Subject: driverless side-loading fork truck with its own bin rack

Hello,

We build automated parts stores for machining plants. Between store and line, people still push heavy bins on trolleys. We want a driverless side-loading fork truck that carries a rack of bins and fills and empties that rack itself. We expect to build about 20 a year.

The bins measure 400 x 360 x 200 mm and weigh up to 85 kg full. The truck carries twelve. Stations stand on its right, with the bin's 400 mm side pointing across the lane. They hold the bin along its two 400 mm sides, with 280 mm open between, at any height from 600 to 1,600 mm. The bin must land at least 50 mm clear of the truck. Moving one bin from rack to station may take 30 s.

Lanes are 1.8 m wide. The truck may be 3.3 m long, 1.45 m wide and 2.25 m high, and weigh 2,000 kg without bins. It should do 0.7 m/s in fenced lanes and 0.35 m/s among people. If it touches someone there, it must stop before anything rigid reaches them. We will have it assessed to ISO 3691-4.

The floor is dry, level indoor concrete with joints up to 5 mm, and magnetic guide tape is laid. Charging posts stand on the truck's left: 24 V, 100 A, contacts 560 mm above the floor. One charge must last an eight-hour shift. The battery must come out sideways, without dismantling the truck.

We have a general fabrication and machine shop with a paint line. Regular suppliers do castings, forgings, mouldings, extrusions, gears, heat treatment, printed parts, sheet metal and electronics.

Regards,
Head of Engineering

The designer's answer:

**What twelve bins and a narrow lane ask for**

Twelve bins of 85 kg are 1,020 kg on the rack, but the fork only ever holds one: 834 N. The truck lifts one bin at a time, through about a metre, and drives with the rest at rest.

An end fork would have to face each station. Three rack columns at 480 mm and a 750 mm cabinet already make 2.19 m, which can't turn across a 1.8 m lane. So the fork works sideways. Driven shelves would need twelve drives, and stations at different heights would still need a lift. I use plain shelves on the left of the deck, and one small mast that travels along the right.

**Where the wheels go**

One steered drive wheel sits under the cabinet, two fixed load wheels under the deck, and two sprung castors steady the front corners. Driving the rear pair instead would put 250 mm tyres under a deck whose top is at 230 mm. The 210 mm load wheels clear its underside by 12 mm. The left one may bear 1,450 kg by estimate; its tyre is rated at 1,850.

**Shelf spacing follows from the fork**

The rack has three bays and four levels, with ledges at 568, 903, 1,238 and 1,573 mm. A bin lies on two ledges between four rollers that stand 15 mm higher and chock it. The fork enters 15 mm under the bin and lifts it 25 mm above the ledge.

The fork's middle member hangs 104 mm below its carrying face. On entering a shelf it passes over the bin below with 335 - 15 - 104 - 200 = 16 mm to spare, so the levels can't be much closer. The fork is 260 mm wide over its followers' studs and passes between roller heads 279 mm apart.

**A fork that reaches both ways**

The fork must go 600 mm left and 660 mm right, yet stow within the truck. A single sliding member 640 mm long would leave its guide at that stroke. Two stages of up to 330 mm each keep three cam followers of every row engaged. Idlers between a fixed rack and the top member's rack double the stroke, so one motor moves both stages.

- Reach: 100 W at 3,000 rpm gives 0.32 N m. Through 32:1 and a 16 mm gear radius, less losses, that is about 550 N at the middle member. Accelerating bin and top (98 kg) at 1 m/s² takes about 200 N there, plus friction.

**Lift, mast and trolley**

A hydraulic ram would need a pump and tank on the trolley, or oil hoses in the deck's cable chain. A 25 mm ball screw with 20 mm lead needs only cables.

- Lift: bin, carriage and fork weigh 199 kg, or 1,950 N; about 2,350 N with friction and acceleration. The 750 W motor gives 2.39 x 4 x 0.85 x 2π / 0.020 = 2,550 N. At 250 mm/s the screw turns at 750 rpm, against about 1,360 allowed for its 1,558 mm between bearings.
- Holding: the load turns the screw back with about 5.3 N m. A 16 N m brake sits on the screw itself, to catch the bin if the drive belt breaks.
- Main rollers: with the fork over the rack, a roller bears up to 5 kN by estimate, against a static rating of 11.6 kN.
- Travel: 400 W through 20:1 and a pinion of 27 mm radius gives about 750 N after losses. The laden stacker weighs about 316 kg, so 1 m/s² takes 316 N plus friction. The tilting moment of a reached-out bin, 834 N x 0.72 m over rails 330 mm apart, adds 1.8 kN to one rail; each block is rated 38.7 kN.

**Driving and steering**

- Traction: 2,700 rpm through 44:1 on a 250 mm tyre gives 0.80 m/s. The rated 210 N m is 1,680 N at the floor. Rolling at 2% of 2.87 t takes about 560 N.
- Steering: turning on the spot, a tyre at its full 1,400 kg rating scrubs with about 13.7 kN x 0.6 x 20 mm = 165 N m. The drive gives 220. At the 400 N m peak the gear force is about 3.2 kN; the gearbox shaft takes 6.6 kN. A crossed roller bearing carries the wheel, and the motor cables pass down its bore.

**Stopping at a person's leg**

The brake gives 12 x 44 / 0.125 = 4.2 kN. I take 2.87 t, with a thirteenth bin on the fork, plus 350 kg for the spinning rotor: 1.3 m/s². Among people the safety controller has to hold the truck to 0.37 m/s. From there it needs 8 mm to trip the bumper, 15 mm of delay and 52 mm of braking, 75 mm in all. A sprung polycarbonate band stands 215 mm ahead of the chassis, held back by four wires, each with its own switch. From 0.8 m/s the truck needs about 285 mm, more than the band has, so the safety controller releases that speed only in fenced lanes. The truck drives only with the stacker parked at the first bay, where it loads the braked wheel.

**Making twenty a year**

At this volume nothing earns a mould or die. Chassis and body are laser-cut, bent or rolled, and welded. Beds for rails and rack are milled after welding, so weld pull doesn't reach the tracks. The mast uprights are S355 channel with milled tracks. Gears and fork bars are C45. The fork's top and middle plate are aluminium, to keep the moving weight down. Motors, gearboxes, bearings, ball screw, profile rails, tyres, castors, scanners and controllers are bought.

**Power and cables**

Twelve 2 V, 400 Ah gel cells lie in a steel tray on rollers behind a side hatch. One cable chain on the deck feeds the trolley; a second hangs from the mast's hollow tie and feeds the carriage. The stacker's sensors gather in small bus modules, which keeps both chains slim.

**Assembly and service**

The drive unit is built on its own plate and lowered into the chassis. Battery frame, body and rack follow. The stacker goes onto its rail blocks, and the fork is built on its base and bolted to the carriage. For a battery change, the hatch and two stop blocks come off and the tray rolls out to the right. A knob screw halts it 400 mm out until a trolley stands beneath.

**Check against the brief**

- Twelve bins of 85 kg: the twelve places are there; the shelves' strength is to be tested under load.
- Station heights 600 to 1,600 mm: met; the fork's face runs from 529 mm to about 1,709 mm, where the limit switch halts the lift.
- Bin 50 mm clear: met; 72 mm from the body side, 63 mm from the bumper's screw heads.
- 280 mm station opening: the fork fits, with 10 mm each side; whether the truck stops that exactly and squarely is to be tested. The fork's tip runs 178 mm past the bin, so please confirm that your stations are open that far behind it; if not, the fork has to change.
- 30 s per bin: about 19 s at full speeds; to be tested with ramps.
- Size: met; about 2,990 x 1,280 x 2,022 mm over screw heads and charging pads, within 3,300 x 1,450 x 2,250 mm.
- Side loading in a 1.8 m lane: met; the truck needn't turn, and its 1,280 mm leave 520 mm in all. Where people walk, ISO 3691-4 asks for 500 mm on each side or a zone with added safeguards, so we must settle the zones with you.
- Mass: met by estimate, 1,650 kg of the 2,000 allowed. A sum by assemblies comes nearer 1,770 kg, so I brake for the heavier truck.
- Speeds: met forwards, 0.8 m/s and 0.35 m/s; backwards and in tight turns the truck is held to 0.3 m/s.
- Stopping on contact: missed at the sides and tail, which have no bumper; people behind the truck depend on the rear scanner and the 0.3 m/s limit, and no scanner covers the sides. Before release for lanes with people, the tail needs a sprung bumper that leaves the rear scanner's slot free, and the sides need scanners that stop the truck before it swings into anyone, and the stacker before its fork reaches them. The bumper's depth has to be worked out, as braking backwards takes load off the braked wheel, and so have the side scanners' places. Whether these still let it pull away from stations and charging posts is to be tested. At the nose, to be tested. Against a leg flush with the truck's side the band gives only about 87 mm. From 0.4 m/s the truck would need 85 mm, and a sliding tyre would add 4 mm and use that up, so the limit must come down to 0.37 m/s, just far enough above your 0.35 that driving at that speed doesn't trip it: 8 + 15 + 52 = 75 mm, or about 78 mm with a sliding tyre.
- ISO 3691-4: to be assessed. The front scanner looks out about 430 mm up and misses a person lying down. Until the nose has a second scan low enough to see one, the truck must stay out of lanes with people; how it looks past the band has to be worked out.
- 5 mm joints: to be tested; the castors spring 8 mm down and 12 mm up.
- Guide tape and charging posts: met; sensors at both ends, 100 A contacts at 560 mm on the left.
- Eight hours: to be tested. 80% of 9.6 kWh allows a mean of 960 W; steady driving takes about 600 W and the electronics 175 W.
- Battery out sideways: not yet sure; in the opening the tray has 2 mm below and 4 mm each side, of which its float on the bearers can take 3. The welded body may be out by more, so the opening in the right side must be cut larger.

One more thin margin: if the reached-out fork snags while lifting, a main roller sees about 10 kN of its 11.6. The lift therefore creeps at 30 mm/s whenever the fork is out, and its drive is limited to 3 kN.

The model doesn't have the changes needed for lanes with people yet: it lacks the tail bumper, the side scanners and the nose's second, low scan, and its speed limit there is still 0.4 m/s.

design.py (build123d, millimetres) builds the pieces and their assembly, and ends with product, the parts list, where each made piece names the folder of its shop programs. Its other words: bodies: what moves as one, the first standing still; joins: how the copies of a body hold; joints: a tree, each at 0 in the pose drawn; stops: copies that meet at the end of a range; couples: gears, screws, belts and cables; followers: pushed along until they touch; rolls: how it runs on the floor; springs: their two ends; cables: drawn only; order: each copy with the way it comes from, and how far; show: about six seconds of the product at work; along: threaded on before the wire is fixed; carries: the load of its use; yearly: how many are made in a year; spec: the ratings, loads, sizes and flows of such a product; drives: what moves each axis; tools: tool points with their payload. Part 1 of 6:

FILE: design.py
"""Side-loading fork AGV: a steered drive wheel under the cabinet, a bin rack on the left of the deck
and on the right a travelling mast whose telescopic fork serves the rack and the line."""
import math
from functools import cache

from build123d import *

# x runs across the truck, y from the foot of the cabinet's front to the tail, z up from the floor.

# ---- Fits
TYRE_PRESS, RING_PRESS = 0.3, 0.02  # interference under a press-on tyre and round a bearing's outer ring
PIN_SEAT = {8: 7.97, 12: 11.97}  # reamed holes that grip an ISO 8734 pin

# ---- Body
HALF, LENGTH = 625, 2770  # half the width; length without the bumper
SILL, DECK, WALL_TOP, ROOF = 42, 230, 388, 1110  # heights above the floor
SKIN, COVER = 3, 2  # sheet of the body and of its covers
SKIN_FOOT = DECK + 0.5  # the skin hangs just clear of the chassis
LEAN, CORNER, WRAP = 5.5, 120, 170  # the front leans back, and wraps this far round the sides
CAB_BACK, NOOK_BACK, NOOK_X = 750, 1010, -45  # the cabinet is deeper in front of the rack
WAIST_R, BEAM = 45, 100  # blend from cabinet to deck wall; section of the tail beam
BODY_FOOT_X, BODY_FOOT = 600, (40, 4, 60)  # angle's leg, wall and length
BODY_FEET = [(s, y) for s in (-1, 1) for y in (215, 900, 2620)] + [(1, 1600)]
TAB_L, TAB_W, TAB_T, ROOF_TAB_T, TAB_HOLE = 80, 40, 5, 6, 24  # tabs inside the body
ROOF_GAP = 1.5
STOP_X, ROOF_STOP_Y = 495, 175  # stop buttons
BEACON_Y, BEACON_D, BEACON_H, BEACON_BASE, BEACON_PCD = 330, 100, 138, 12, 70
HANDLE_AT, HANDLE_L, HANDLE_H, HANDLE_D = (325, 490), 100, 44, 10
VENT_AT, VENT_SIZE, VENT_SCREWS = (500, 972), (302, 228), (135, 100)
VENT_HOLE, VENT_PITCH, VENT_COUNT = 20, 39, (4, 5)
HATCH_Y, HATCH_HALF, HATCH_Z, HATCH_SCREW = 495, 207, (452, 832), (192, 821)
HATCH_OPENING, HATCH_SLOT, HATCH_SLOT_AT = (195, 460, 800), (108, 40), (111, 670)
LIP_L, LIP, LIP_GAP = 240, 14, 4  # hook at the hatch's foot, and its room for the skin
TALL_COVER, TALL_COVER_SCREWS = (293, 473, 168, 318), [(y, z) for y in (307, 459) for z in (179, 305)]
SHORT_COVER, SHORT_COVER_SCREWS = (492, 640, 232, 333), [(507, 320), (625, 320)]
CAP_AT, CAP_D = (1258, 222), 36
CLEAT_YS, CLEAT_Z, CLEAT_DROP = (762, 1700, 1822, 1973, 2650), 377, 12
TAIL_CLEAT = (385, WALL_TOP + 8)  # x and z, inside the tail beam
SIDE_SCREWS, REAR_SIDE_SCREWS = [(680, 84), (1510, 212)], [(2150, 206), (2600, 140)]  # bright heads on the chassis
CHARGER_AT, CHARGER_SIZE, CHARGER_SCREW = (880, 560), (180, 90, 20), 80  # charging pads on the left side

# ---- On the leaning front: x, and v up the slope from the deck
DOORWAY, DOOR_LOW, DOOR_H, DOOR_GAP, DOOR_SPLIT, DOOR_SWING = 430, 311, 500, 2.5, 1.5, 117
PULL_X, PULL_SIZE = 48, (40, 116)
PIVOT_X, BUSH_D, BUSH_L, PIVOT_D, PIVOT_IN, WASHER_T, DOOR_PLAY = 412, 16, 30, 8, 22, 1.6, 0.8  # door pivots
DOOR_RAIL, CATCH_X, CATCH_SCREW = (880, 32, 8), 60, (17.5, 7.4)
LOW_WINDOW, SCAN_WINDOW = (238, 61, 40), (75, 143, 265)
HOOD_HALF, HOOD_DEPTH, HOOD_R, HOOD_TOP, HOOD_SWEEP = 139.2, 50, 172, 287, 54
HOOD_CHEEK, HOOD_SILL, HOOD_SILL_SLOPE = (139, 220), 42, 35
SCANNER_SIZE, SCANNER_Y, SCANNER_Z, SCANNER_SCREW = (80, 100, 110), 25, 374, (25, 30)
REAR_SCANNER_Y, REAR_SCANNER_Z, REAR_SLOT = 2725, 90, (300, 126, 176)  # it looks back through a slot, 150 above the floor
EYE_X, EYE_V, EYE_SLOT, SWITCH_Z = 325, 107, (26, 12), 322
SWITCH, SWITCH_XS, SWITCH_Y, SWITCH_PITCH, SWITCH_TAB_L = (11, 54, 25), (-6, 6), 38, 38, 70  # two behind each slot, one for each wire
SOCKET_V, SOCKET_ANGLE = 400, 55
CONSOLE_X, CONSOLE_TOP, CONSOLE_DEPTH, CONSOLE_R, CONSOLE_RETURN = (-453, -79), 1026, 105, 12, 34
LID_LOW, LID_SCREW_IN, LID_SCREW_VS = 897, 24, (915, 1000)
PANEL_V, KEYPAD_X, KEY_X, METER_X = 957, -330, -208, -150
KEYPAD_SIZE, KEYPAD_CUT, KEYPAD_SCREWS = (208, 112, 8), (190, 86), (80, 50)
METER_SIZE, METER_D, METER_SCREW = (82, 76, 8), 52, 32
KEY_PLATE = (30, 42, 1)
ANTENNA_V, ANTENNA_W, ANTENNA_SCREW = 1004, -55, 13
BUTTON_HOLE = 22.3  # IEC 60947-5-1 panel hole
CONTACT_DEPTH = 47  # the contact blocks of stop buttons and key switch end this far behind their collars

# ---- Bumper
BAND_Y, BAND_R, BAND_END, BAND_Z, BAND_T = -215, 332, 230, (38, 230), 3
BAND_SPRUNG = 40  # each corner is formed this many degrees short, and sprung the rest of the way
STRIP_Y, STRIP_W, STRIP_SCREW_ZS = 207, 46, (64, 112, 160, 208)
STIFFENER_Z, STIFFENER_XS, STIFFENER, STIFFENER_HOLES = 134, (-210, -20, 20, 210), (30, 4, 450), (17, 22)  # it is short enough to pass into the lower window
WIRE_EYE_ANGLE, WIRE_D, WIRE_SWITCH_EYE, GRIP_DOWN = 17, 2, (-48, 14.5), 65  # the eye lies this far round the band's corner

# ---- Chassis
PLATE, DECK_T = 10, 8
DECK_UNDER = DECK - DECK_T
NOSE_END, WELL = 170, (1692, 1938)  # where the rolled nose ends; the wheel's opening
LONGERON_X, BAY_END, DECK_FRONT = 350, 690, 130
CROSS_YS = (BAY_END, 1250, 1810, 2320)
OUTRIGGER_YS = (BAY_END, 1250, WELL[0] - PLATE, WELL[1], 2320)
AXLE_Y, AXLE_FACE, AXLE_PLATE_T = 1815, 475, 20
WHEEL_D, WHEEL_RIM, WHEEL_W, WHEEL_IN = 210, 170, 100, 40  # WHEEL_IN: from the axle plate; the left tyre bears up to 1450 kg
WHEEL_BEARING, WHEEL_SPACER = (40, 80, 18), 52  # 6208
STUB_FLANGE, STUB_PILOT, STUB_PCD = (110, 15), 50, 80
HUB_CAP_D, HUB_CAP_PCD = 164, 120
CASTOR_AT, CASTOR_H, CASTOR_D, CASTOR_TRAIL, CASTOR_HOLES = (488, 380), 175, 125, 45, (70, 52.5)
CASTOR_PIVOT, CASTOR_SWING = (35, -100), (-6, 9)  # the wheel's sprung arm: 8 down and 12 up
CASTOR_SPRING, CASTOR_SPRING_AT = (27.6, 3.6, 55), (-45, 42, -72)  # outside, wire and fitted length; the middle of its foot
BUFFER_D, BUFFER_H, BUFFER_POST = 30, 20, (40, 20, 47)
TRAVEL_BUFFER = (40, 50)  # it gives 25, and the trolley then still stands 5 off the cabinet
SOUNDER, SOUNDER_AT, SOUNDER_SCREW_ZS = (175, 30, 95), (43, 180), (192, 210)  # warning sounder behind the lower window
READER_YS, READER_Z = (503, 620), 170
SENSOR, SENSOR_PITCH, SENSOR_Z = (160, 30, 30), 140, 52  # magnetic guide sensors

# ---- Drive and steering, about the steering axis
STEER_Y, STEER_RANGE = 345, 90
DRIVE_D, DRIVE_RIM, DRIVE_W, DRIVE_WEB, DRIVE_PCD, DRIVE_PILOT = 250, 200, 80, (20, 36), 80, 50
HUB_GEAR_D, HUB_GEAR_FLANGE, HUB_GEAR_PCD, DRIVE_RATIO = 130, (180, 14), 156, 44
DRIVE_MOTOR_END, BRAKE_END, ENCODER_END = 150, 192, 215  # from the yoke's face
YOKE_X, YOKE_T, YOKE_HALF, YOKE_Z, YOKE_R, YOKE_CABLE_Z = -100, 20, 95, 266, 140, 234
SLEW = (115, 240, 28)  # crossed roller bearing: bore, outside, width
SLEW_PCD_IN, SLEW_SPLIT, SLEW_PCD_OUT, SLEW_HOLES, SLEW_SINK, CABLE_BORE = 139, 178, 217, 12, 8.6, 96
SLEW_SEAT, SLEW_SEAT_D = 3, SLEW[1] + 0.15  # the outer ring is centred in a recess of the drive plate
BIG_M, GEAR_TEETH, STEER_TEETH, PINION_TEETH, BACKLASH = 3, 90, 22, 18, 0.15
GEAR_FACE, GEAR_BOSS, GEAR_BOSS_D = 25, 4, 162
PINION_FACE, STEER_HUB_D, PINION_HUB_D = 30, 42, 32
GEAR_Z = YOKE_Z + YOKE_T
SLEW_Z = GEAR_Z + GEAR_FACE + 2 * GEAR_BOSS + SLEW_SEAT
DRIVE_PLATE_Z, DRIVE_PLATE = SLEW_Z + SLEW[2] - SLEW_SEAT, (400, 215, 20)  # half sizes and thickness
STEER_CENTRES = BIG_M * (GEAR_TEETH + STEER_TEETH) / 2
STEER_LUG, STEER_STOP_D, STEER_STOP_R, STEER_STOP_ANGLE = (30, 180), 30, 165, 105  # the yoke's lug meets a stop at 95 degrees each way
CABLE_NOTCH, CABLE_GUARD, CABLE_GUARD_SCREW = (58, 22), (26, 253, 45), (15, 201)  # the motor's cables pass over a guard above the tyre
PAD, PAD_X, PAD_HOLE_X, PAD_YS = (60, 20), 370, 383, (-180, -60, 60, 180)
GUIDE_ARM, GUIDE_ARM_T, GUIDE_ARM_ROOT, GUIDE_ARM_SCREW, ARM_CLEAT_Z = (85, 322), 5, -104, (25, -120), 232
END_SWITCH_X, END_SWITCH_AT = 321.5, (STEER_Y + 100, 250)  # the guide arm covers an end switch between the end of the steering range and the stop
# A second encoder reads the steering gear through a pinion of its own; "flat" is the height of the flat above the shaft's axis
ANGLE_UNIT = dict(d=58, l=45, flange=(64, 7), screw=26, pilot=36, nose=7.5, shaft=10, shaft_l=32, flat=4.5)
ANGLE_BEARING, ANGLE_TEETH, ANGLE_FACE, ANGLE_HUB_D, ANGLE_SCREW_Z = 60, 18, (-70, -58), 26, -26
# Servo gearmotors. The front bearing lies in the pilot ("nose" long), and the pinion's teeth lie wholly on the shaft beyond it;
# "end" is the thread in the shaft's end, with the diameter and thickness of its washer. A "flange" is screwed from the motor's side.
STEER_UNIT = dict(d=94, l=110, flange=(101, 10), pilot=90, nose=30, pcd=120, tap=8, shaft=32, shaft_l=88, key=(10, 45, 60), end=(10, 42, 4), motor=60, motor_l=110)
TRAVEL_UNIT = dict(d=70, l=95, flange=(76, 7), pilot=70, nose=20, pcd=85, tap=6, shaft=22, shaft_l=56, key=(6, 28, 39), end=(8, 30, 3), motor=60, motor_l=140)
REACH_UNIT = dict(d=50, l=62, pilot=35, nose=4, pcd=44, tap=4, shaft=12, shaft_l=32, key=(4, 16, 15), end=(5, 18, 2), motor=40, motor_l=105)
STEER_RATIO, TRAVEL_RATIO, REACH_RATIO = 50, 20, 32

# ---- Battery and electrics
FRAME_X, FRAME_TUBE, FRAME_FOOT_T, FRAME_FOOT_HOLE = 480, (40, 5), 8, 36
FRAME_GAP = 202  # from the hatch's middle to the posts
FRAME_TOP, SHELF_Z, SHELF_T, SHELF_HALF = 1085, 850, 6, 500
BEARER, BEARER_XS, SHELF_ANGLE = (60, 8), (-500, 610), (40, 5)
TRAY_Z, TRAY_XS, TRAY_HALF, TRAY_H, TRAY_T, TRAY_END_T, PLUG_AT = 462, (-450, 560), 191, 320, 4, 5, (40, 130)
TRAY_ROLLER, TRAY_ROLLER_XS = (32, 30), (70, 210, 350, 480)  # each way from the bearer's middle
TRAY_STOP, TRAY_STOP_GAP = (40, 40, 55), 1  # a block before and behind the tray on each bearer
TRAY_OUT, KNOB_Z = 400, TRAY_Z + 297  # a knob screw in a slot above the cells stops the tray here; it is drawn back once the tray is over its trolley
KNOB_D, KNOB_L, KNOB_SLOT = 16, 70, 20  # it stands 12 through the tray's wall, which floats 3 each way
KEEPER_Z = TRAY_Z + TRAY_H + 3 + BEARER[1]  # a rail over each rim keeps the tray from tipping
TRAY_HANDLE_Z, LEAD_HOLE_D = 303, 22
CELL, CELL_X0, CELL_PITCH, CELL_COUNT, CELL_POLE, CELL_POLE_H = (152, 182, 280), -304, 154, 6, 42, 14
POLE_D = {-1: 22, 1: 28}  # the plus pole, toward a cell's +x, is the thicker
CONTROL_Z, CONTROL_T, CONTROL_SCREW_ZS = (620, 1080), 2.5, (660, 1040)
EAR, EAR_T, TERMINAL_PITCH = 16, 3, 25
# Units on the control plate (x, z) and on the drive shelf (x, y), with their length, width and height
CONTROL_UNITS = {"Controller": ([(-230, 930)], (260, 130, 80)), "Radio": ([(290, 960)], (110, 80, 35)),
                 "Converter": ([(290, 780)], (160, 100, 45)), "Terminal strip": ([(-250, 730)], (300, 45, 45)),
                 "Safety controller": ([(55, 740)], (200, 110, 80))}
SHELF_UNITS = {"Traction drive": ([(-70, 580)], (200, 150, 70)),
               "Servo drive": ([(-340, 400), (-340, 580), (-110, 400), (120, 400)], (150, 100, 50)),
               "Contactor": ([(150, 590)], (80, 60, 90)), "Charge contactor": ([(330, 400)], (80, 60, 90)), "Main fuse": ([(330, 620)], (125, 40, 40)),
               "Servo fuses": ([(-340, 490)], (150, 50, 40)), "Precharge unit": ([(240, 510)], (100, 50, 45))}
PLUG_T = 30  # thickness of the battery plug
# Input modules gather the sensors' leads onto a bus: their width and height, the pitch of their sockets, and each one's inputs
MODULE, MODULE_PITCH, MODULE_INPUTS = (30, 26), 15, {"Rack module": 4, "Trolley module": 4, "Fork module": 8}
RACK_MODULE_Y, TROLLEY_MODULE_AT, FORK_MODULE_AT = 110, (-85, -12), (60, -252)  # from a bay's front post, the mast's axis and the fork's middle
BOARD_AT, BOARD, BOARD_HOLES, STANDOFF_D, STANDOFF_L = (70, 930), (160, 100, 2), (74, 44), 4.2, 12
FAN, FAN_T, FAN_PITCH, FAN_X, FAN_FOOT, FAN_FOOT_SCREW, FAN_WIRE = 120, 25, 105, 492, 40, (-28, 45), 1.6
BOARD_PLUGS = {"key": (-58, 38, 2), "beacon": (-40, 38, 2), "sounder": (-22, 38, 2), "fan": (-4, 38, 2), "contactor": (24, 38, 4), "supply": (56, 38, 2),
               "controller": (-50, -38, 4), "safety": (-10, -38, 6), "brakes": (44, -38, 4)}  # x, y, poles
CONTROL_HOLES, CONTROL_HOLE_D = [(-230, 1040), (70, 1040)], 44
DECK_HOLE, DECK_HOLE_D = (560, 640), 30  # for the leads of the marker readers

# ---- Rack
POST, POST_XS, POST_Y0, BAY, BAYS = (120, 100, 4), (-560, -95), 1085, 480, 3
RACK_FOOT_T, POST_TOP, POST_CAP_T, RACK_BOLT_Y = 15, 1880, 6, 100
HEAD_RAIL, HEAD_RAIL_L, RACK_TIE, RACK_TIE_X = (100, 50, 3), 555, (60, 40, 3), 217
# The bins are 400 across the truck, 360 along it and 200 high
NEST = 15  # a bin lies on two ledges between four rollers, which stand this much higher: they centre it and chock it both ways
LEVELS = [568 + 335 * k for k in range(4)]  # the ledges
SIGHT_D, SIGHT_ZS = 35, [645 + 277 * k for k in range(5)]
REFLECTOR, REFLECTOR_Z = (80, 46), 1630
POST_SCREWS = [(y, z) for y in (-38, 38) for z in (810, 1340, 1870)]  # on the inner posts, toward the stacker
SHELF_ROLLER, SHELF_ROLLER_X, SHELF_STUD, SHELF_BOSS = (64, 20), -35, 25, (30, 46)  # from the middle of its post
SHELF_ROLLER_Z = NEST - SHELF_ROLLER[0] / 2
RIVET_HOLE, RIVET_HEAD, RIVET_L, RIVET_THREAD = 11, (16, 1.5), 19, 8  # blind rivet nut M8 behind each roller
LEDGE_W, LEDGE_XS, GUIDE_H, RAIL_XS, RAIL_EAR = 48, (-560, -165), 54, (-616, -108), (42, 37)
SHELF_STOP = (42, 20)  # back stop at each rail's outer end: its width, and its foot above the ledge
SHELF_SENSOR, SHELF_SENSOR_X, SHELF_SENSOR_SCREW = (50, 38, 17), -243, 17

# ---- Stacker, about the foot of the mast's axis
MAST_X, MAST_Y, TRAVEL, LIFT = 355, 975, (-25, 985), 1200  # the buffers stand 25 beyond the end bays
RAIL_X, RAIL_Y0, RAIL_L, RAIL_PITCH, RAIL, RAIL_SINK = 165, 757, 1560, 80, (28, 26), 12  # size 30 profile rail
BED, BLOCK, BLOCK_H, BLOCK_HOLES, BLOCK_YS = (60, 20), (97, 60), 45, 20, (-120, 260)
SHOULDER, RACK_BED = 5, (40, 25)  # rails and rack lie against shoulders, milled with their beds after welding
TROLLEY_Z, TROLLEY_T, TROLLEY_HALF, TROLLEY_YS = DECK + BED[1] + BLOCK_H, 20, 220, (-170, 310)
TROLLEY_TOP = TROLLEY_Z + TROLLEY_T
TRAVEL_MOTOR_AT, TRAVEL_RACK, TRAVEL_GAPS = (65, -115), (30, 30), (-7, 110)
TRAVEL_RACK_HOLES, TRAVEL_RACK_HOLE_IN = [-30 + 205 * k for k in range(6)], 15
LUG_AT, LUG, LUG_SCREW, BUFFER_Z = (-110, 160), (30, 60, 60), 18, 255  # stop lug under the trolley
TRAVEL_SWITCH_X, TRAVEL_SWITCH_Z, OVERRUN = -100, 286, 12  # a switch is clear at the end bay; its axis reaches the vane this much further on
VANE_L, VANE_T, VANE_SETTING, VANE_SCREW = 50, 3, 5, 8  # a vane on each buffer post overhangs it by its setting, and slides as far each way
CHANNEL, MAST_HALF, MAST_TOP, TOP_T = (100, 60, 8), 195, 2010, 8
CHANNEL_STOCK, KEY_HOLE = 10, 11  # the channel's wall before its tracks are milled; holes for the side followers' key
MAST_FOOT, MAST_FOOT_T, MAST_FOOT_HOLES = (135, 220, 85), 15, [(x, y) for x in (152, 203) for y in (-68, 68)]
TOP_PLATE, TOP_SCREWS = (205, 60), [(MAST_HALF - 4, 0), (150, -46), (150, 46)]
TIE, TIE_XS, TIE_Z = (60, 4), (-240, 255), 1265
HEAD_BAR, HEAD_BAR_Z, HEAD_BAR_SCREW, HEAD_BAR_SCREW_ZS = (410, 25, 50), 1912, 178, (-38, -12)
BRACKET, BRACKET_SCREW_XS, GUSSET_X = (105, 45), (-93, -77, 77, 93), 57
GUSSET = [(-70, 0), (40, 0), (40, 10), (-20, 38), (-70, 38)]
SCREW_D, LEAD, SCREW_Z, JOURNAL, SCREW_END = 25, 20, (333, 1870), 20, (17, 258, 293)  # the lead is that of a two-start thread
THRUST_BEARING, TOP_BEARING = (20, 47, 14), (20, 42, 12)  # 7204 and 6004
HOUSING_D, HOUSING_PILOT, HOUSING_PCD, HOUSING_COVER_T = 100, 62, 80, 10
SCREW_BRAKE, SCREW_BRAKE_PCD, BRAKE_HUB, BRAKE_KEY = (128, 48.4), 112, (40, 20), (8, 18, 354)  # a second brake, on the screw itself
TOP_HOUSING, TOP_HOUSING_PCD, TOP_FLOAT = (70, 46), 56, 1.5  # the screw's top slides in its bearing as it warms
NUT_Z, NUT, NUT_FLANGE, NUT_PCD, NUT_ANGLES = 490, (40, 73), (62, 48, 12), 51, (0, 45, 135, 180, 225, 315)  # DIN 69051-5 flange
BELT_Z, BELT_W, BELT_CENTRES, BELT_ANGLE, BELT_PITCH, PULLEY_TEETH = 280.5, 15, 132.4, 243, 5, (96, 24)
PULLEY_HUB, PULLEY_SCREW, SCREW_KEY = (34, 12), 16, (5, 25, 272)
PULLEY_END = (6, 28, 3)  # screw and washer under the screw's pulley
LIFT_MOTOR = dict(size=80, l=150, pilot=70, pcd=90, shaft=19, shaft_l=40, key=(6, 25, 24))
BELT_SETTING, THICK_WASHER = 2, (6.4, 17, 3)  # the lift motor slides this far each way in its holes, to tension the belt
APRON_Y, APRON_XS, APRON_Z, APRON_LEG, APRON_SCREW_XS = -164, (-87, 84), (238, 284), 130, (-10, 65)  # guard before belt and pinion
LIMIT_SCREW_ZS, GUARD_Z, GUARD_SCREW_Z, GUARD_YS, GUARD_DEPTH = (1742, 1782), (1715, 1845), 1825, (-50, 50), 52
LEVER_L, LEVER_ROLLER, LEVER_OUT = 45, 10, 15
LEVER_ANGLE, LEVER_RISE = 30, 16  # the limit switch's lever hangs this far down, and has risen this far when the carriage meets its stops
CHAIN, CHAIN_END_L, CHAIN_X = (40, 28), 40, 230  # cable chain: width and height
CHAIN_TOP_SCREW, CHAIN_LOOP, CHAIN_R, CHAIN_END_Z = 19, (-63, 430), 72, 490
DECK_CHAIN_X, DECK_CHAIN_YS, CHAIN_FOOT_SCREW = 70, (1760, 1940, 880), (32, -10)  # fixed end, loop, moving end
DECK_CHAIN, CHAIN_RISER = (84, 28), (24, 58, 30)  # 70 wide inside, and bent at R60

# ---- Carriage
ARM_X, ARM_T, ARM_Z, ARM_END, COLUMN_YS, COLUMN_TOP = 115, 15, (335, 408), 575, (-40, 60), 765
ROLLER_ZS, ROLLER, ROLLER_BEARING, ROLLER_STANDOFF, STUB_D, STUB_COLLAR = (380, 680), (83.4, 27), (25, 62, 17), 15, 25, 32  # 6305
# The rollers have 0.6 of play, for the pull of the mast's welds. Each is set toward the flange that the load presses it on, so the fork lies level.
STUB_OFFSET = 0.25
SIDE_BLOCK, SIDE_BLOCK_ZS, SIDE_BLOCK_Y, LIFT_STOP = (55, 16, 40), (445, 745), -6, (30, 30, 40)
SIDE_FOLLOWER, SIDE_STUD, SIDE_COLLAR = (35, 18), (16, 32, 17), (20, 14)  # cam follower KRE35; stud M16 x 1.5 and its thread; eccentric collar
SPANNER_GAP = (-16, 24)  # notches in the arms, through which a spanner reaches the side followers' nuts
FOLLOWER, FOLLOWER_STUD = (26, 12), (10, 23, 12)  # cam follower KR26 with a cylindrical ring; stud M10 x 1 and its thread
ARM_BUFFER_Y, NUT_PLATE_T = 110, 20

# ---- Fork, about its middle
FORK_X, FORK_Y, STAGE = -60, 350, (-312, 345)  # from the mast's axis; each stage's stroke from stop to stop
RACK_REACH, LINE_REACH = -300, 330  # each stage's stroke at work: to a shelf, and to the line
BASE, BASE_T, BASE_BOLT_Y = (310, 270), 10, 170
BASE_Z = ARM_Z[1] + BASE_T
MEMBER_L, MIDDLE_Z, MIDDLE_PLATE, MIDDLE_BAR, GROOVE_OFF = 640, 468, (150, 15), (30, 86), 22
MIDDLE_SCREW_XS, MIDDLE_BAR_L, GROOVE_LEAD = (-270, -130, 130, 270), 630, (6, 1.5)  # the grooves flare at their mouths
SIDE_PAD, SIDE_PAD_XS, SIDE_PAD_PLAY = (22, 8), (-220, -110, 110, 220), 0.2  # they guide each stage sideways, on the grooves' floors
FACING, FACING_Y = (600, 35, 3), 88  # rubber strips that keep the bin from sliding
ROLLER_BAR, ROLLER_BAR_Y, ROLLER_BAR_SCREW_XS = (16, 45, 600), 107, (-235, -100, 100, 235)
FOLLOWER_XS = (-280, -165, -50, 50, 165, 280)
TOP_Z, FORK_TOP = 2 * MIDDLE_Z - BASE_Z, (128, 8)
FINE_M, IDLER_TEETH, LINK_TEETH, REACH_TEETH, MOTOR_TEETH, FORK_RACK, FORK_GAPS = 2, 32, 18, 45, 16, 20, 50
FINE_PITCH = math.pi * FINE_M
# The stroke is longer than half a rack. So there are two idlers and two pinions, each pair in step through a gear between them
IDLER_XS, REACH_XS = (-8 * FINE_PITCH, 8 * FINE_PITCH), (-FINE_PITCH, 18.5 * FINE_PITCH)
REACH_X = sum(REACH_XS) / 2
FORK_RACK_Y, FORK_RACK_SCREW_XS, IDLER_W = 63.5, (-260, -110, 110, 260), 22.5
IDLER_BUSH, IDLER_PIN, IDLER_PIN_HEAD, IDLER_PLAY = (16, 20), (12, 10), (22, 3), 0.25  # the bush's bore and outside; the pin's seat and head
STOP_PIN_X, STOP_PIN_Y, STOP_PIN_D, FORK_SWITCH_Z, FORK_SWITCH_LEAD = 290, 36, 12, 425, 3
REACH_Z = MIDDLE_Z - MIDDLE_PLATE[1] / 2 - FORK_RACK + FINE_M - FINE_M * REACH_TEETH / 2
REACH_Y, REACH_HUB, REACH_PLATE_SCREW, REACH_TONGUE = -22, 18, 91, 77
END_PLATE_T, END_PLATE_Z, END_PLATE_SCREW = 6, (392, 440), 200
GUIDE_POST, GUIDE_POST_Y, GUIDE_POST_TOP = 40, 250, 572
BIN_GUIDE_Y, BIN_GUIDE_Z, BIN_GUIDE_R, BIN_GUIDE_SCREW_ZS, CHAIN_BRACKET_ZS = 183, (490, 570), 25, (505, 540), (452, 476)
BIN_SENSOR_H = 64

# ---- Metric threads; a hole at the thread's own diameter is tapped
PITCH = {3: 0.5, 4: 0.7, 5: 0.8, 6: 1, 8: 1.25, 10: 1.5, 12: 1.75, 16: 2}
CLEAR = {3: 3.4, 4: 4.5, 5: 5.5, 6: 6.6, 8: 9, 10: 11, 12: 13.5, 16: 17.5}
CAP_HEAD = {3: 5.5, 4: 7, 5: 8.5, 6: 10, 8: 13, 10: 16, 12: 18}
BUTTON_HEAD = {4: 7.6, 5: 9.5, 6: 10.5, 8: 14, 10: 17.5}
HEX_KEY = {3: 2.5, 4: 3, 5: 4, 6: 5, 8: 6, 10: 8, 12: 10}
CLINCH = {5: (6.4, 8.7, 2), 6: (8.7, 11, 4)}  # self-clinching nuts: hole, body, height
NYLOC = {4: (7, 3.2, 5), 5: (8, 4.7, 6.2), 6: (10, 5.2, 7)}  # ISO 10511: across flats, hexagon, height
KEYWAY = {4: (2.5, 1.8), 5: (3, 2.3), 6: (3.5, 2.8), 8: (4, 3.3), 10: (5, 3.3)}  # DIN 6885: depth in the shaft and in the hub
KEY_HEIGHT = {8: 7, 10: 8}  # the smaller keys are square
CIRCLIP = {25: (23.9, 1.2, (3, 4.4)), 40: (37.5, 1.75, (4.4, 6)), 62: (65, 2, (5.5, 7.3))}  # DIN 471 and 472: groove, thickness, ring and lug

LOW, HIGH = (Align.CENTER, Align.CENTER, Align.MIN), (Align.CENTER, Align.CENTER, Align.MAX)
CUT = Mode.SUBTRACT
WAYS = {"+x": (1, 0, 0), "-x": (-1, 0, 0), "+y": (0, 1, 0), "-y": (0, -1, 0), "+z": (0, 0, 1), "-z": (0, 0, -1)}
SIDES = ((-1, "-x"), (1, "+x"))


def sin(degrees):
    return math.sin(math.radians(degrees))


def cos(degrees):
    return math.cos(math.radians(degrees))


def at(x=0, y=0, z=0, way="+z", turn=0):
    """A place whose z points the given way, turned about it."""
    return Plane((x, y, z), (0, 1, 0) if "x" in way else (1, 0, 0), WAYS[way]).location * Rot(0, 0, turn)


def both(size):
    return -size, size


def grid(us, vs):
    return [(u, v) for u in us for v in vs]


def corners(u, v, about=(0, 0)):
    return grid((about[0] - u, about[0] + u), (about[1] - v, about[1] + v))


def ring(pcd, count, first=0, about=(0, 0)):
    return [(about[0] + pcd / 2 * cos(a), about[1] + pcd / 2 * sin(a)) for a in (first + 360 / count * k for k in range(count))]


def front_y(z):
    """Where the leaning front lies at a height."""
    return (z - DECK) * sin(LEAN) / cos(LEAN)


def module_screw(name):
    """From an input module's middle to each of its two screws."""
    return (MODULE_INPUTS[name] + 3) * MODULE_PITCH / 2


# ---- Frames and patterns that several pieces share
FRONT = Plane((0, 0, DECK), (1, 0, 0), (0, -cos(LEAN), sin(LEAN))).location
STEER, MAST = at(0, STEER_Y), at(MAST_X, MAST_Y)
FORK = MAST * at(FORK_X, FORK_Y)
INSIDE = HALF - SKIN
DOOR_HIGH = DOOR_LOW + DOOR_H + 2 * WASHER_T + DOOR_PLAY
DOOR_V = DOOR_LOW + WASHER_T + DOOR_H / 2
PIVOT_W = -SKIN - BUSH_D / 2
SOCKET = Pos(HALF - CORNER, SOCKET_V, -CORNER) * Rot(0, SOCKET_ANGLE, 0) * Pos(0, 0, CORNER)
LID_SCREWS = grid((CONSOLE_X[0] + LID_SCREW_IN, CONSOLE_X[1] - LID_SCREW_IN), LID_SCREW_VS)
ROOF_FRONT = front_y(ROOF - SKIN) + SKIN / cos(LEAN)
REAR_HOLES = {"Large grommet": (DECK_CHAIN_X, DECK + 45, 60), "Small grommet": (INSIDE - 10, CLEAT_Z - CLEAT_DROP, 14)}  # x, z, diameter
RACK_HOLE = (-200, DECK + 45)  # a second small grommet, for the shelf sensors
GROMMETS = {**{name: (d, SKIN) for name, (_, _, d) in REAR_HOLES.items()}, "Plate grommet": (CONTROL_HOLE_D, CONTROL_T), "Deck grommet": (DECK_HOLE_D, DECK_T),
            "Tray grommet": (LEAD_HOLE_D, TRAY_END_T)}
SKIN_SCREWS = corners(*VENT_SCREWS, VENT_AT) + SHORT_COVER_SCREWS + [p for p in TALL_COVER_SCREWS if p[1] > DECK]
HATCH_SCREWS = [(HATCH_Y + y, HATCH_SCREW[1]) for y in both(HATCH_SCREW[0])]
CHARGER_SCREWS = [(CHARGER_AT[0] + y, CHARGER_AT[1]) for y in both(CHARGER_SCREW)]
ROOF_TABS = [at(x, y, ROOF - SKIN - ROOF_TAB_T, turn=a) for x, y, a in (
    (40, ROOF_FRONT, 0), (400, ROOF_FRONT, 0), (INSIDE, 320, 90), (INSIDE, 680, 90), (280, CAB_BACK - SKIN, 180),
    (-130, NOOK_BACK - SKIN, 180), (-520, NOOK_BACK - SKIN, 180), (-INSIDE, 680, -90), (-INSIDE, 320, -90))]
ROOF_SCREWS = [tuple((tab * Pos(0, TAB_HOLE)).position)[:2] for tab in ROOF_TABS]
WIRE_EYES = [Pos(s * (HALF - BAND_R), BAND_Y + BAND_T + BAND_R, STIFFENER_Z) * Rot(0, 0, s * WIRE_EYE_ANGLE) * at(0, -BAND_R - BAND_T, 0, "-y") for s in both(1)]
SWITCH_SCREWS = grid([0], both(SWITCH_PITCH / 2))
FRAME_YS = [HATCH_Y + s * (FRAME_GAP + FRAME_TUBE[0] / 2) for s in both(1)]
FRAME_BOLTS = grid([s * FRAME_X + d for s in both(1) for d in both(FRAME_FOOT_HOLE)], FRAME_YS)
SHELF_SCREWS = corners(FRAME_X - 50, FRAME_GAP - 22)
POST_YS = [POST_Y0 + BAY * k for k in range(BAYS + 1)]
BAY_YS = [y + BAY / 2 for y in POST_YS[:-1]]
RACK_X = sum(POST_XS) / 2
RACK_BOLT_YS = [y + d for y in BAY_YS for d in both(RACK_BOLT_Y)]
RACK_MODULES = [(RACK_HOLE[0], y + RACK_MODULE_Y) for y in POST_YS[:-1]]
MODULE_SCREWS = {"Rack module": [(x, y + d) for x, y in RACK_MODULES for d in both(module_screw("Rack module"))],
                 "Trolley module": [(TROLLEY_MODULE_AT[0], TROLLEY_MODULE_AT[1] + d) for d in both(module_screw("Trolley module"))],
                 "Fork module": [(FORK_MODULE_AT[0] + d, FORK_MODULE_AT[1]) for d in both(module_screw("Fork module"))]}
RAIL_HOLES = [20 + RAIL_PITCH * k for k in range(RAIL_L // RAIL_PITCH + 1)]
TRAVEL_RACK_AT = (MAST_X + TRAVEL_MOTOR_AT[0] + BIG_M * PINION_TEETH / 2, MAST_Y + TRAVEL_MOTOR_AT[1])
BLOCK_SCREWS = [p for c in grid(both(RAIL_X), BLOCK_YS) for p in corners(BLOCK_HOLES, BLOCK_HOLES, c)]
LIFT_MOTOR_AT = (BELT_CENTRES * cos(BELT_ANGLE), BELT_CENTRES * sin(BELT_ANGLE))
NUT_HOLES = [(NUT_PCD / 2 * cos(a), NUT_PCD / 2 * sin(a)) for a in NUT_ANGLES]
TIE_Y = -(CHANNEL[0] + TIE[0]) / 2
HEAD_BAR_Y = -(CHANNEL[0] + HEAD_BAR[1]) / 2
ARM_MID = ARM_X + ARM_T / 2
STUB_HOLES = list(zip(both(STUB_OFFSET), ROLLER_ZS))
LIFT_STOP_Z = SIDE_BLOCK_ZS[1] + SIDE_BLOCK[2] / 2 + LIFT + LIFT_STOP[2] / 2
LUG_SCREWS = [(LUG_AT[0], LUG_AT[1] + y) for y in both(LUG_SCREW)]
LIFT_MOTOR_BOLTS = ring(LIFT_MOTOR["pcd"], 4, 45, LIFT_MOTOR_AT)
SCREW_BRAKE_BOLTS = ring(SCREW_BRAKE_PCD, 3)
TOP_BEARING_Z = SCREW_Z[1] + TOP_FLOAT
CHAIN_BRACKET_TOP = CHAIN_END_Z + 15
LEVER_Z = CHAIN_BRACKET_TOP + LIFT + LEVER_ROLLER / 2 - LEVER_L * sin(LEVER_RISE)
CHAIN_ARM_SCREWS = grid([12 - TROLLEY_HALF], (105, 135))
CHAIN_RISER_AT, CHAIN_ARM_Z = [sum(c) / 2 for c in zip(*CHAIN_ARM_SCREWS)], TROLLEY_TOP + CHAIN_RISER[2]
CHAIN_END_Y = CHAIN_LOOP[0] + CHAIN_R
CHAIN_END_SCREWS = grid([CHAIN_END_Y], (CHAIN_END_Z - 12, CHAIN_END_Z - 32))
DECK_CHAIN_SCREWS = [[(DECK_CHAIN_X + x, y + CHAIN_FOOT_SCREW[1]) for x in both(CHAIN_FOOT_SCREW[0])] for y in DECK_CHAIN_YS[::2]]
LIFT_BUFFERS = grid(both(ARM_MID), [ARM_BUFFER_Y])
WHEEL_SEATS = (WHEEL_IN + 2, WHEEL_IN + 2 + WHEEL_BEARING[2] + WHEEL_SPACER)
WHEEL_CLIP = WHEEL_SEATS[1] + WHEEL_BEARING[2]
SIDE_FOLLOWER_X = MAST_HALF - CHANNEL[2] - SIDE_FOLLOWER[0] / 2 - 0.1
GROOVE_W = FOLLOWER[0] + 0.2
GROOVE_FLOOR = ROLLER_BAR_Y - 1 - FOLLOWER[1] - 1 - MIDDLE_PLATE[0] / 2  # above the middle bar's inner face
IDLER_ROOM = (IDLER_XS[1] + FINE_M * (IDLER_TEETH + 2) / 2 + 6, FORK_RACK_Y - IDLER_W / 2 - IDLER_PIN_HEAD[1] - 1.25)
LONG_PINS = [(STOP_PIN_X, -STOP_PIN_Y), (-STOP_PIN_X, STOP_PIN_Y)]  # in the middle member: one for each end of the stroke
BASE_PINS = [(x + end + s * STOP_PIN_D, y) for (x, y), end, s in zip(LONG_PINS, STAGE, both(1))]
TOP_PINS = [(-x, -y) for x, y in BASE_PINS]
FORK_SWITCHES = LONG_PINS + [(x + end + s * FORK_SWITCH_LEAD, y) for (x, y), end, s in zip(LONG_PINS, (RACK_REACH, LINE_REACH), both(1))]
REACH_PLATE_SCREWS = [(REACH_X + x, REACH_Y + PLATE / 2) for x in both(REACH_PLATE_SCREW)]
BUFFER_YS = [MAST_Y + LUG_AT[1] + end + s * (LUG[1] / 2 + TRAVEL_BUFFER[1]) for s, end in zip(both(1), TRAVEL)]
FIRST_BAY, LAST_BAY = (BAY_YS[k] - MAST_Y - FORK_Y for k in (0, -1))
TRAVEL_SWITCHES = [(TRAVEL_SWITCH_X, y - MAST_Y - bay - s * (VANE_SETTING + OVERRUN)) for s, y, bay in zip(both(1), BUFFER_YS, (FIRST_BAY, LAST_BAY))]
VANE_SCREWS = grid(both(VANE_SCREW), [-BUFFER_POST[1] / 2])
STEER_STOPS = [(s * STEER_STOP_R * sin(STEER_STOP_ANGLE), STEER_STOP_R * cos(STEER_STOP_ANGLE)) for s in both(1)]
ANGLE_AT = ring(BIG_M * (GEAR_TEETH + ANGLE_TEETH), 1, ANGLE_BEARING)[0]
ANGLE_SCREWS = corners(ANGLE_UNIT["screw"], ANGLE_UNIT["screw"])
TRAY_MIDDLE = sum(TRAY_XS) / 2
LEAD_HOLES = grid(both(CELL[1] / 2 + 1), [TRAY_T + CELL[2] + CELL_POLE_H + 2])
BEARER_Z = TRAY_Z - TRAY_ROLLER[0] - 3 - BEARER[1]
TRAY_STOP_XS = both((TRAY_XS[1] - TRAY_XS[0] + TRAY_STOP[0]) / 2 + TRAY_STOP_GAP)
TRAY_ROLLER_PLACES = [s * x for s in both(1) for x in TRAY_ROLLER_XS]
TRAVEL_RACK_YS = [(k + s / 2) * math.pi * BIG_M for k, s in zip(TRAVEL_GAPS, both(1))]
RACK_BED_Z = DECK + RACK_BED[1]
GUIDE_POSTS = corners(BASE[0] - GUIDE_POST / 2, GUIDE_POST_Y)
BASE_BOLTS = grid([x - FORK_X for x in both(ARM_MID)], both(BASE_BOLT_Y))
ROLLER_BAR_SCREWS = grid(ROLLER_BAR_SCREW_XS, both(ROLLER_BAR_Y + ROLLER_BAR[0] / 2))


# ---- Features, for use inside a BuildSketch or BuildPart
def span(u0, u1, v0, v1, r=0, mode=Mode.ADD):
    """A rectangle between its edges."""
    with Locations(((u0 + u1) / 2, (v0 + v1) / 2)):
        if r:
            RectangleRounded(abs(u1 - u0), abs(v1 - v0), r, mode=mode)
        else:
            Rectangle(abs(u1 - u0), abs(v1 - v0), mode=mode)


def holes(points, d):
    with Locations(*points):
        Circle(d / 2, mode=CUT)


def round_off(sketch, points, r):
    fillet([v for v in sketch.vertices() if any(math.dist((v.X, v.Y), p) < 0.01 for p in points)], r)


def disc(d, z0, z1, mode=Mode.ADD):
    with Locations((0, 0, (z0 + z1) / 2)):
        Cylinder(d / 2, abs(z1 - z0), mode=mode)

def block(x0, x1, y0, y1, z0, z1, mode=Mode.ADD):
    with Locations(((x0 + x1) / 2, (y0 + y1) / 2, (z0 + z1) / 2)):
        Box(abs(x1 - x0), abs(y1 - y0), abs(z1 - z0), mode=mode)


def bores(places, d, depth):
    """Holes that go down the z of each place."""
    with Locations(*places):
        Cylinder(d / 2, depth, align=HIGH, mode=CUT)


def blind_taps(places, d, depth):
    """Tapped holes, drilled two pitches deeper than the thread."""
    bores(places, d, depth)
    bores(places, round(d - PITCH[d] + 0.01, 1), depth + 2 * PITCH[d])


def countersinks(places, d, depth):
    """For ISO 10642 heads."""
    with Locations(*places):
        CounterSinkHole(CLEAR[d] / 2, 1.12 * d, depth, counter_sink_angle=90)


def strip(points, t, r):
    """The section of a bent sheet that lies to the left of the points; r is the inside radius."""
    near = [Vector(*p) for p in points]
    left = [Vector(a.Y - b.Y, b.X - a.X).normalized() for a, b in zip(near, near[1:])]
    mitres = [left[0], *((a + b) / (1 + a.dot(b)) for a, b in zip(left, left[1:])), left[-1]]
    far = [p + m * t for p, m in zip(near, mitres)]
    with BuildSketch() as section:
        Polygon(*near, *far[::-1], align=None)
        for p, q, a, b in zip(near[1:], far[1:], left, left[1:]):
            inner, outer = (q, p) if a.cross(b).Z > 0 else (p, q)
            round_off(section, [(inner.X, inner.Y)], r)
            round_off(section, [(outer.X, outer.Y)], r + t)
    return section.sketch


def tube_section(w, h, wall):
    with BuildSketch() as section:
        RectangleRounded(w, h, 2 * wall)
        RectangleRounded(w - 2 * wall, h - 2 * wall, wall, mode=CUT)
    return section.sketch


def angle_section(leg, wall):
    with BuildSketch() as section:
        Polygon((0, 0), (leg, 0), (leg, wall), (wall, wall), (wall, leg), (0, leg), align=None)
    return section.sketch


def gear_section(module, teeth, tip_d=0):
    """Involute teeth of 20 degrees, the first along x."""
    pitch_r = module * teeth / 2
    base, root, tip = pitch_r * cos(20), pitch_r - 1.25 * module, tip_d / 2 or pitch_r + module
    involute = lambda r: math.degrees(math.tan(a := math.acos(min(base / r, 1))) - a)
    half = lambda r: math.degrees((math.pi * module / 2 - BACKLASH) / (2 * pitch_r)) + involute(pitch_r) - involute(r)
    polar = lambda r, a: (r * cos(a), r * sin(a))
    start = max(base, root)
    radii = (start, start + 0.4 * (tip - start), tip)
    outline = []
    for k in range(teeth):
        a, b = 360 / teeth * k, 360 / teeth * (k + 1)
        outline += [Edge.make_three_point_arc(*[polar(r, a - half(r)) for r in radii]),
                    Edge.make_line(polar(tip, a - half(tip)), polar(tip, a + half(tip))),
                    Edge.make_three_point_arc(*[polar(r, a + half(r)) for r in radii[::-1]])]
        gap = [polar(start, a + half(start)), polar(root, a + half(start)), polar(root, b - half(start)), polar(start, b - half(start))]
        outline += [Edge.make_line(p, q) for p, q in zip(gap, gap[1:]) if math.dist(p, q) > 0.001]
    return Face(Wire(outline))


def rack_section(module, height, first, last):
    """Teeth up, the pitch line on v = 0, and a gap at each pitch from first to last."""
    pitch, slope = math.pi * module, sin(20) / cos(20)
    wide, narrow = (pitch / 4 + BACKLASH / 2 + slope * module * h for h in (1, -1.25))
    teeth = [(k * pitch + u, v) for k in range(last, first - 1, -1)
             for u, v in ((wide, module), (narrow, -1.25 * module), (-narrow, -1.25 * module), (-wide, module))]
    u0, u1 = (first - 0.5) * pitch, (last + 0.5) * pitch
    with BuildSketch() as section:
        Polygon((u0, module - height), (u1, module - height), (u1, module), *teeth, (u0, module), align=None)
    return section.sketch


def flat_plate(u0, u1, v0, v1, t, plane=Plane.XY, r=0, drilled=()):
    """A rectangular blank; drilled: (points, diameter) pairs."""
    with BuildPart() as plate:
        with BuildSketch(plane):
            span(u0, u1, v0, v1, r)
            for points, d in drilled:
                holes(points, d)
        extrude(amount=t)
    return plate.part


def sleeve(bore, d, length):
    with BuildPart() as part:
        disc(d, 0, length)
        disc(bore, 0, length, CUT)
    return part.part


def turned(*profile):
    """A solid of revolution about z, from (diameter, z) points."""
    with BuildPart() as part:
        with BuildSketch(Plane.XZ):
            Polygon(*[(d / 2, z) for d, z in profile], align=None)
        revolve(axis=Axis.Z)
    return part.part


# ================================================================ Chassis
def make_chassis_side():
    with BuildPart() as side:
        with BuildSketch(Plane.YZ):
            span(NOSE_END, WELL[0], SILL, DECK)
            holes([*grid([STRIP_Y], STRIP_SCREW_ZS), *[p for p in TALL_COVER_SCREWS if p[1] < DECK], CAP_AT, *SIDE_SCREWS], 6)
            holes(grid(READER_YS, [READER_Z]), CLEAR[6])
        extrude(amount=PLATE)
    return side.part


def make_rear_side():
    return flat_plate(WELL[1], LENGTH, SILL, DECK, PLATE, Plane.YZ, drilled=[(REAR_SIDE_SCREWS, 6)])


def make_nose_corner():
    with BuildPart() as nose:
        extrude(strip([(LOW_WINDOW[0], 0), (HALF, 0), (HALF, NOSE_END)], PLATE, CORNER - PLATE), (DECK - SILL) / 2, both=True)
    return nose.part


def make_longeron():
    # It rises beside the drive unit, to carry the drive plate
    top, y0, y1 = DRIVE_PLATE_Z - PAD[1], STEER_Y - DRIVE_PLATE[1], STEER_Y + DRIVE_PLATE[1]
    with BuildPart() as longeron:
        with BuildSketch(Plane.YZ):
            Polygon((PLATE, SILL), (LENGTH - PLATE, SILL), (LENGTH - PLATE, DECK_UNDER), (BAY_END - 10, DECK_UNDER), (y1, top),
                    (y0, top), (y0 - 40, DECK_UNDER), (PLATE, DECK_UNDER), align=None)
            holes([END_SWITCH_AT], 12)
            holes(grid(SOUNDER_AT[:1], SOUNDER_SCREW_ZS), CLEAR[5])
            holes([(y, 132) for y in (970, 1480, 2130, 2540)], 80)
        extrude(amount=PLATE)
    return longeron.part


def make_cross_plate():
    return flat_plate(*both(LONGERON_X), SILL, DECK_UNDER, -PLATE, Plane.XZ, drilled=[([(x, 150) for x in (-200, 0, 200)], 70)])


def make_outrigger():
    return flat_plate(0, HALF - LONGERON_X - 2 * PLATE, SILL, DECK_UNDER, -PLATE, Plane.XZ)


def make_tail_plate():
    with BuildPart() as plate:
        with BuildSketch(Plane.XZ):
            span(*both(HALF - PLATE), SILL, DECK)
            holes(grid(both(SENSOR_PITCH / 2), [SENSOR_Z]), 5)
            span(*both(SCANNER_SIZE[0] / 2 + 6), REAR_SCANNER_Z - 2, REAR_SCANNER_Z + SCANNER_SIZE[2] + 4, 5, CUT)
            span(*both(REAR_SLOT[0]), *REAR_SLOT[1:], 10, CUT)
        extrude(amount=PLATE)
    return plate.part


def make_tail_shelf():
    # It carries the rear scanner
    return flat_plate(*both(SCANNER_SIZE[0] / 2 + 10), REAR_SCANNER_Y - 55, LENGTH - PLATE, -DECK_T,
                      drilled=[(grid(both(SCANNER_SCREW[0]), [REAR_SCANNER_Y - SCANNER_SCREW[1]]), CLEAR[5])])


def make_axle_plate():
    axle = (0, WHEEL_D / 2)
    return flat_plate(WELL[0] - AXLE_Y, WELL[1] - AXLE_Y, SILL, DECK_UNDER, AXLE_PLATE_T, Plane.YZ,
                      drilled=[([axle], STUB_PILOT), (ring(STUB_PCD, 4, 45, axle), 12)])


def make_deck():
    with BuildPart() as deck:
        with BuildSketch():
            span(*both(HALF - PLATE), DECK_FRONT, LENGTH - PLATE)
            span(*both(LONGERON_X + PLATE), 0, BAY_END, mode=CUT)
            holes([(s * BODY_FOOT_X, y) for s, y in BODY_FEET] + FRAME_BOLTS, 8)
            holes(grid(POST_XS, RACK_BOLT_YS), 8)
            holes(DECK_CHAIN_SCREWS[0], 5)
            holes(MODULE_SCREWS["Rack module"], 4)
            holes(grid(both(DECK_HOLE[0]), DECK_HOLE[1:]), DECK_HOLE_D)
        extrude(amount=DECK_T)
    return deck.part


def make_castor_plate():
    return flat_plate(LONGERON_X + PLATE - CASTOR_AT[0], HALF - PLATE - CASTOR_AT[0], *both(100), PLATE, drilled=[(corners(*CASTOR_HOLES), 8)])


def make_drive_pad():
    with BuildPart() as pad:
        block(*both(PAD[0] / 2), *both(DRIVE_PLATE[1]), -PAD[1], 0)
        bores([at(PAD_HOLE_X - PAD_X, y) for y in PAD_YS], 12, PAD[1])
    return pad.part


def make_rail_bed():
    with BuildPart() as bed:
        block(*both(BED[0] / 2), 0, RAIL_L, 0, BED[1] + SHOULDER)
        block(-BED[0] / 2, RAIL[0] / 2, 0, RAIL_L, BED[1], BED[1] + SHOULDER, CUT)
        blind_taps([at(0, y, BED[1]) for y in RAIL_HOLES], 8, 13)
    return bed.part


def make_rack_bed():
    # The rack's pitch line lies on x = 0
    (w, high), back = RACK_BED, TRAVEL_RACK[0] - BIG_M
    with BuildPart() as bed:
        block(-BIG_M, w - BIG_M, *TRAVEL_RACK_YS, 0, high + SHOULDER)
        block(-BIG_M, back, *TRAVEL_RACK_YS, high, high + SHOULDER, CUT)
        blind_taps([at(TRAVEL_RACK_HOLE_IN, y, high) for y in TRAVEL_RACK_HOLES], 8, 18)
    return bed.part


def make_buffer_post():
    w, t, high = BUFFER_POST
    with BuildPart() as post:
        add(flat_plate(*both(w / 2), 0, high, t, Plane.XZ, drilled=[([(0, BUFFER_Z - DECK)], 8)]))
        blind_taps([at(x, y, high) for x, y in VANE_SCREWS], 5, 10)
    return post.part


def make_travel_vane():
    # It is long enough to cover its switch while the buffer is squeezed
    with BuildPart() as vane:
        with BuildSketch():
            span(*both(BUFFER_POST[0] / 2), VANE_SETTING - VANE_L, VANE_SETTING, 2)
            with Locations(*VANE_SCREWS):
                SlotCenterToCenter(2 * VANE_SETTING, CLEAR[5], rotation=90, mode=CUT)
        extrude(amount=VANE_T)
    return vane.part


# ================================================================ Load wheels, along z from the axle plate's face
def make_stub_axle():
    (flange, t), d, pilot, (groove, clip, _) = STUB_FLANGE, WHEEL_BEARING[0], STUB_PILOT - 0.05, CIRCLIP[40]
    with BuildPart() as axle:
        add(turned((0, -10), (pilot - 2, -10), (pilot, -9), (pilot, 0), (flange, 0), (flange, t), (50, t), (50, WHEEL_SEATS[0]), (d, WHEEL_SEATS[0]),
                   (d, WHEEL_CLIP + 5), (d - 2, WHEEL_CLIP + 6), (0, WHEEL_CLIP + 6)))
        with Locations((0, 0, WHEEL_CLIP)):
            add(sleeve(groove, d + 2, clip + 0.1), mode=CUT)
        bores([at(x, y, t) for x, y in ring(STUB_PCD, 4, 45)], CLEAR[12], t)
    return axle.part


def make_wheel_hub():
    rim, seat = WHEEL_RIM + TYRE_PRESS, WHEEL_BEARING[1] - RING_PRESS
    z0, z1, a, b = WHEEL_IN, WHEEL_IN + WHEEL_W, WHEEL_SEATS[0] + WHEEL_BEARING[2], WHEEL_SEATS[1]
    with BuildPart() as hub:
        add(turned((seat + 2, z0), (rim - 2, z0), (rim, z0 + 1), (rim, z1 - 1), (rim - 2, z1), (seat + 2, z1), (seat, z1 - 1),
                   (seat, b), (seat - 10, b), (seat - 10, a), (seat, a), (seat, z0 + 1)))
        blind_taps([at(x, y, z1) for x, y in ring(HUB_CAP_PCD, 3, 90)], 6, 12)
    return hub.part


def make_wheel_spacer():
    return sleeve(WHEEL_BEARING[0] + 0.5, 50, WHEEL_SPACER)


def make_hub_cap():
    with BuildPart() as cap:
        with BuildSketch():
            Circle(HUB_CAP_D / 2)
            holes(ring(HUB_CAP_PCD, 3, 90), CLEAR[6])
        extrude(amount=SKIN)
    return cap.part


# ================================================================ Drive unit
def make_drive_plate():
    motor = (0, -STEER_CENTRES)
    with BuildPart() as plate:
        with BuildSketch():
            span(*both(DRIVE_PLATE[0]), *both(DRIVE_PLATE[1]), 20)
            span(*both(70), -STEER_CENTRES - 65, 0, 12)
            Circle(SLEW_SPLIT / 2 + 3, mode=CUT)
            holes(ring(SLEW_PCD_OUT, SLEW_HOLES, 15), 8)
            holes(grid(both(PAD_HOLE_X), PAD_YS) + STEER_STOPS, CLEAR[12])
            holes([motor], STEER_UNIT["pilot"])
            holes(ring(STEER_UNIT["pcd"], 4, 45, motor), STEER_UNIT["tap"])
            holes([ANGLE_AT], ANGLE_UNIT["pilot"])
            holes([(ANGLE_AT[0] + x, ANGLE_AT[1] + y) for x, y in ANGLE_SCREWS], 5)
        extrude(amount=DRIVE_PLATE[2])
        disc(SLEW_SEAT_D, 0, SLEW_SEAT, CUT)
    return plate.part


def make_steering_stop():
    """It hangs from the drive plate."""
    with BuildPart() as stop:
        disc(STEER_STOP_D, YOKE_Z + 3 - DRIVE_PLATE_Z, 0)
        blind_taps([at()], 12, 24)
    return stop.part


def make_steering_gear():
    top, spigot = SLEW_Z - GEAR_Z, SLEW[0] - 0.05
    with BuildPart() as gear:
        add(turned((CABLE_BORE, 0), (GEAR_BOSS_D, 0), (GEAR_BOSS_D, top), (spigot, top), (spigot, top + 4), (spigot - 2, top + 5), (CABLE_BORE, top + 5)))
        with BuildSketch(Plane.XY.offset(GEAR_BOSS)):
            add(gear_section(BIG_M, GEAR_TEETH))
            Circle(GEAR_BOSS_D / 2, mode=CUT)
        extrude(amount=GEAR_FACE)
        bores([at(x, y, top) for x, y in ring(SLEW_PCD_IN, SLEW_HOLES, 15)], CLEAR[8], top)
    return gear.part


def keyed_pinion(module, teeth, face, hub_d, unit):
    """It is clamped between the shaft's shoulder and the end washer; face: its teeth, from the gearbox's face; DIN 6885 keyway along x."""
    key, ends = unit["key"][0], (-unit["shaft_l"] - 0.5, -unit["nose"])
    with BuildPart() as pinion:
        with BuildSketch(Plane.XY.offset(face[0])):
            add(gear_section(module, teeth))
        extrude(amount=face[1] - face[0])
        disc(hub_d, *ends)
        disc(unit["shaft"], *ends, CUT)
        block(0, unit["shaft"] / 2 + KEYWAY[key][1], *both(key / 2), *ends, CUT)
    return pinion.part


STEER_FACE = [GEAR_Z + GEAR_BOSS + (GEAR_FACE + z) / 2 - DRIVE_PLATE_Z - DRIVE_PLATE[2] for z in both(PINION_FACE)]
TRAVEL_FACE = [z - TRAVEL_UNIT["shaft_l"] - 0.5 for z in (0, PINION_FACE)]


def make_steering_pinion():
    return keyed_pinion(BIG_M, STEER_TEETH, STEER_FACE, STEER_HUB_D, STEER_UNIT)


def make_pinion():
    return keyed_pinion(BIG_M, PINION_TEETH, TRAVEL_FACE, PINION_HUB_D, TRAVEL_UNIT)


def make_angle_pinion():
    """z = 0 is the encoder's face; a set screw along x bears on the shaft's flat."""
    low, top = ANGLE_FACE[0], -ANGLE_UNIT["nose"] - 0.5
    with BuildPart() as pinion:
        with BuildSketch(Plane.XY.offset(low)):
            add(gear_section(BIG_M, ANGLE_TEETH))
        extrude(amount=ANGLE_FACE[1] - low)
        disc(ANGLE_HUB_D, low, top)
        disc(ANGLE_UNIT["shaft"], low, top, CUT)
        bores([at(ANGLE_HUB_D / 2, 0, ANGLE_SCREW_Z, "+x")], 4, ANGLE_HUB_D / 2)
    return pinion.part


def make_yoke_top():
    with BuildPart() as top:
        with BuildSketch():
            Circle(YOKE_R)
            span(*both(YOKE_X - 10), *both(YOKE_R + 1), mode=Mode.INTERSECT)
            span(*both(STEER_LUG[0] / 2), 0, STEER_LUG[1], 4)
            Circle(CABLE_BORE / 2, mode=CUT)
            span(-CABLE_NOTCH[0], 0, *both(CABLE_NOTCH[1]), 10, CUT)
            holes(ring(SLEW_PCD_IN, SLEW_HOLES, 15), CLEAR[8])
            holes(grid(both(GUIDE_ARM_SCREW[0]), [GUIDE_ARM_SCREW[1]]), 8)
        extrude(amount=YOKE_T)
    return top.part


def make_yoke_side():
    axle = (0, DRIVE_D / 2)
    with BuildPart() as side:
        with BuildSketch(Plane.YZ) as outline:
            span(*both(YOKE_HALF), 30, YOKE_Z)
            round_off(outline, grid(both(YOKE_HALF), [30]), 80)
            holes([axle], HUB_GEAR_D)
            holes(ring(HUB_GEAR_PCD, 6, 0, axle), 10)
            with Locations((0, YOKE_CABLE_Z)):
                SlotOverall(2 * CABLE_NOTCH[1] + 4, 26, mode=CUT)  # motor, brake and encoder cables
        extrude(amount=YOKE_T)
        blind_taps([at(YOKE_T, y, CABLE_GUARD_SCREW[1], "+x") for y in both(CABLE_GUARD_SCREW[0])], 5, 10)
    return side.part


def make_yoke_gusset():
    with BuildPart() as gusset:
        with BuildSketch(Plane.XZ):
            Polygon((0, 0), (0, -60), (10, -60), (100, -10), (100, 0), align=None)
        extrude(amount=PLATE / 2, both=True)
    return gusset.part
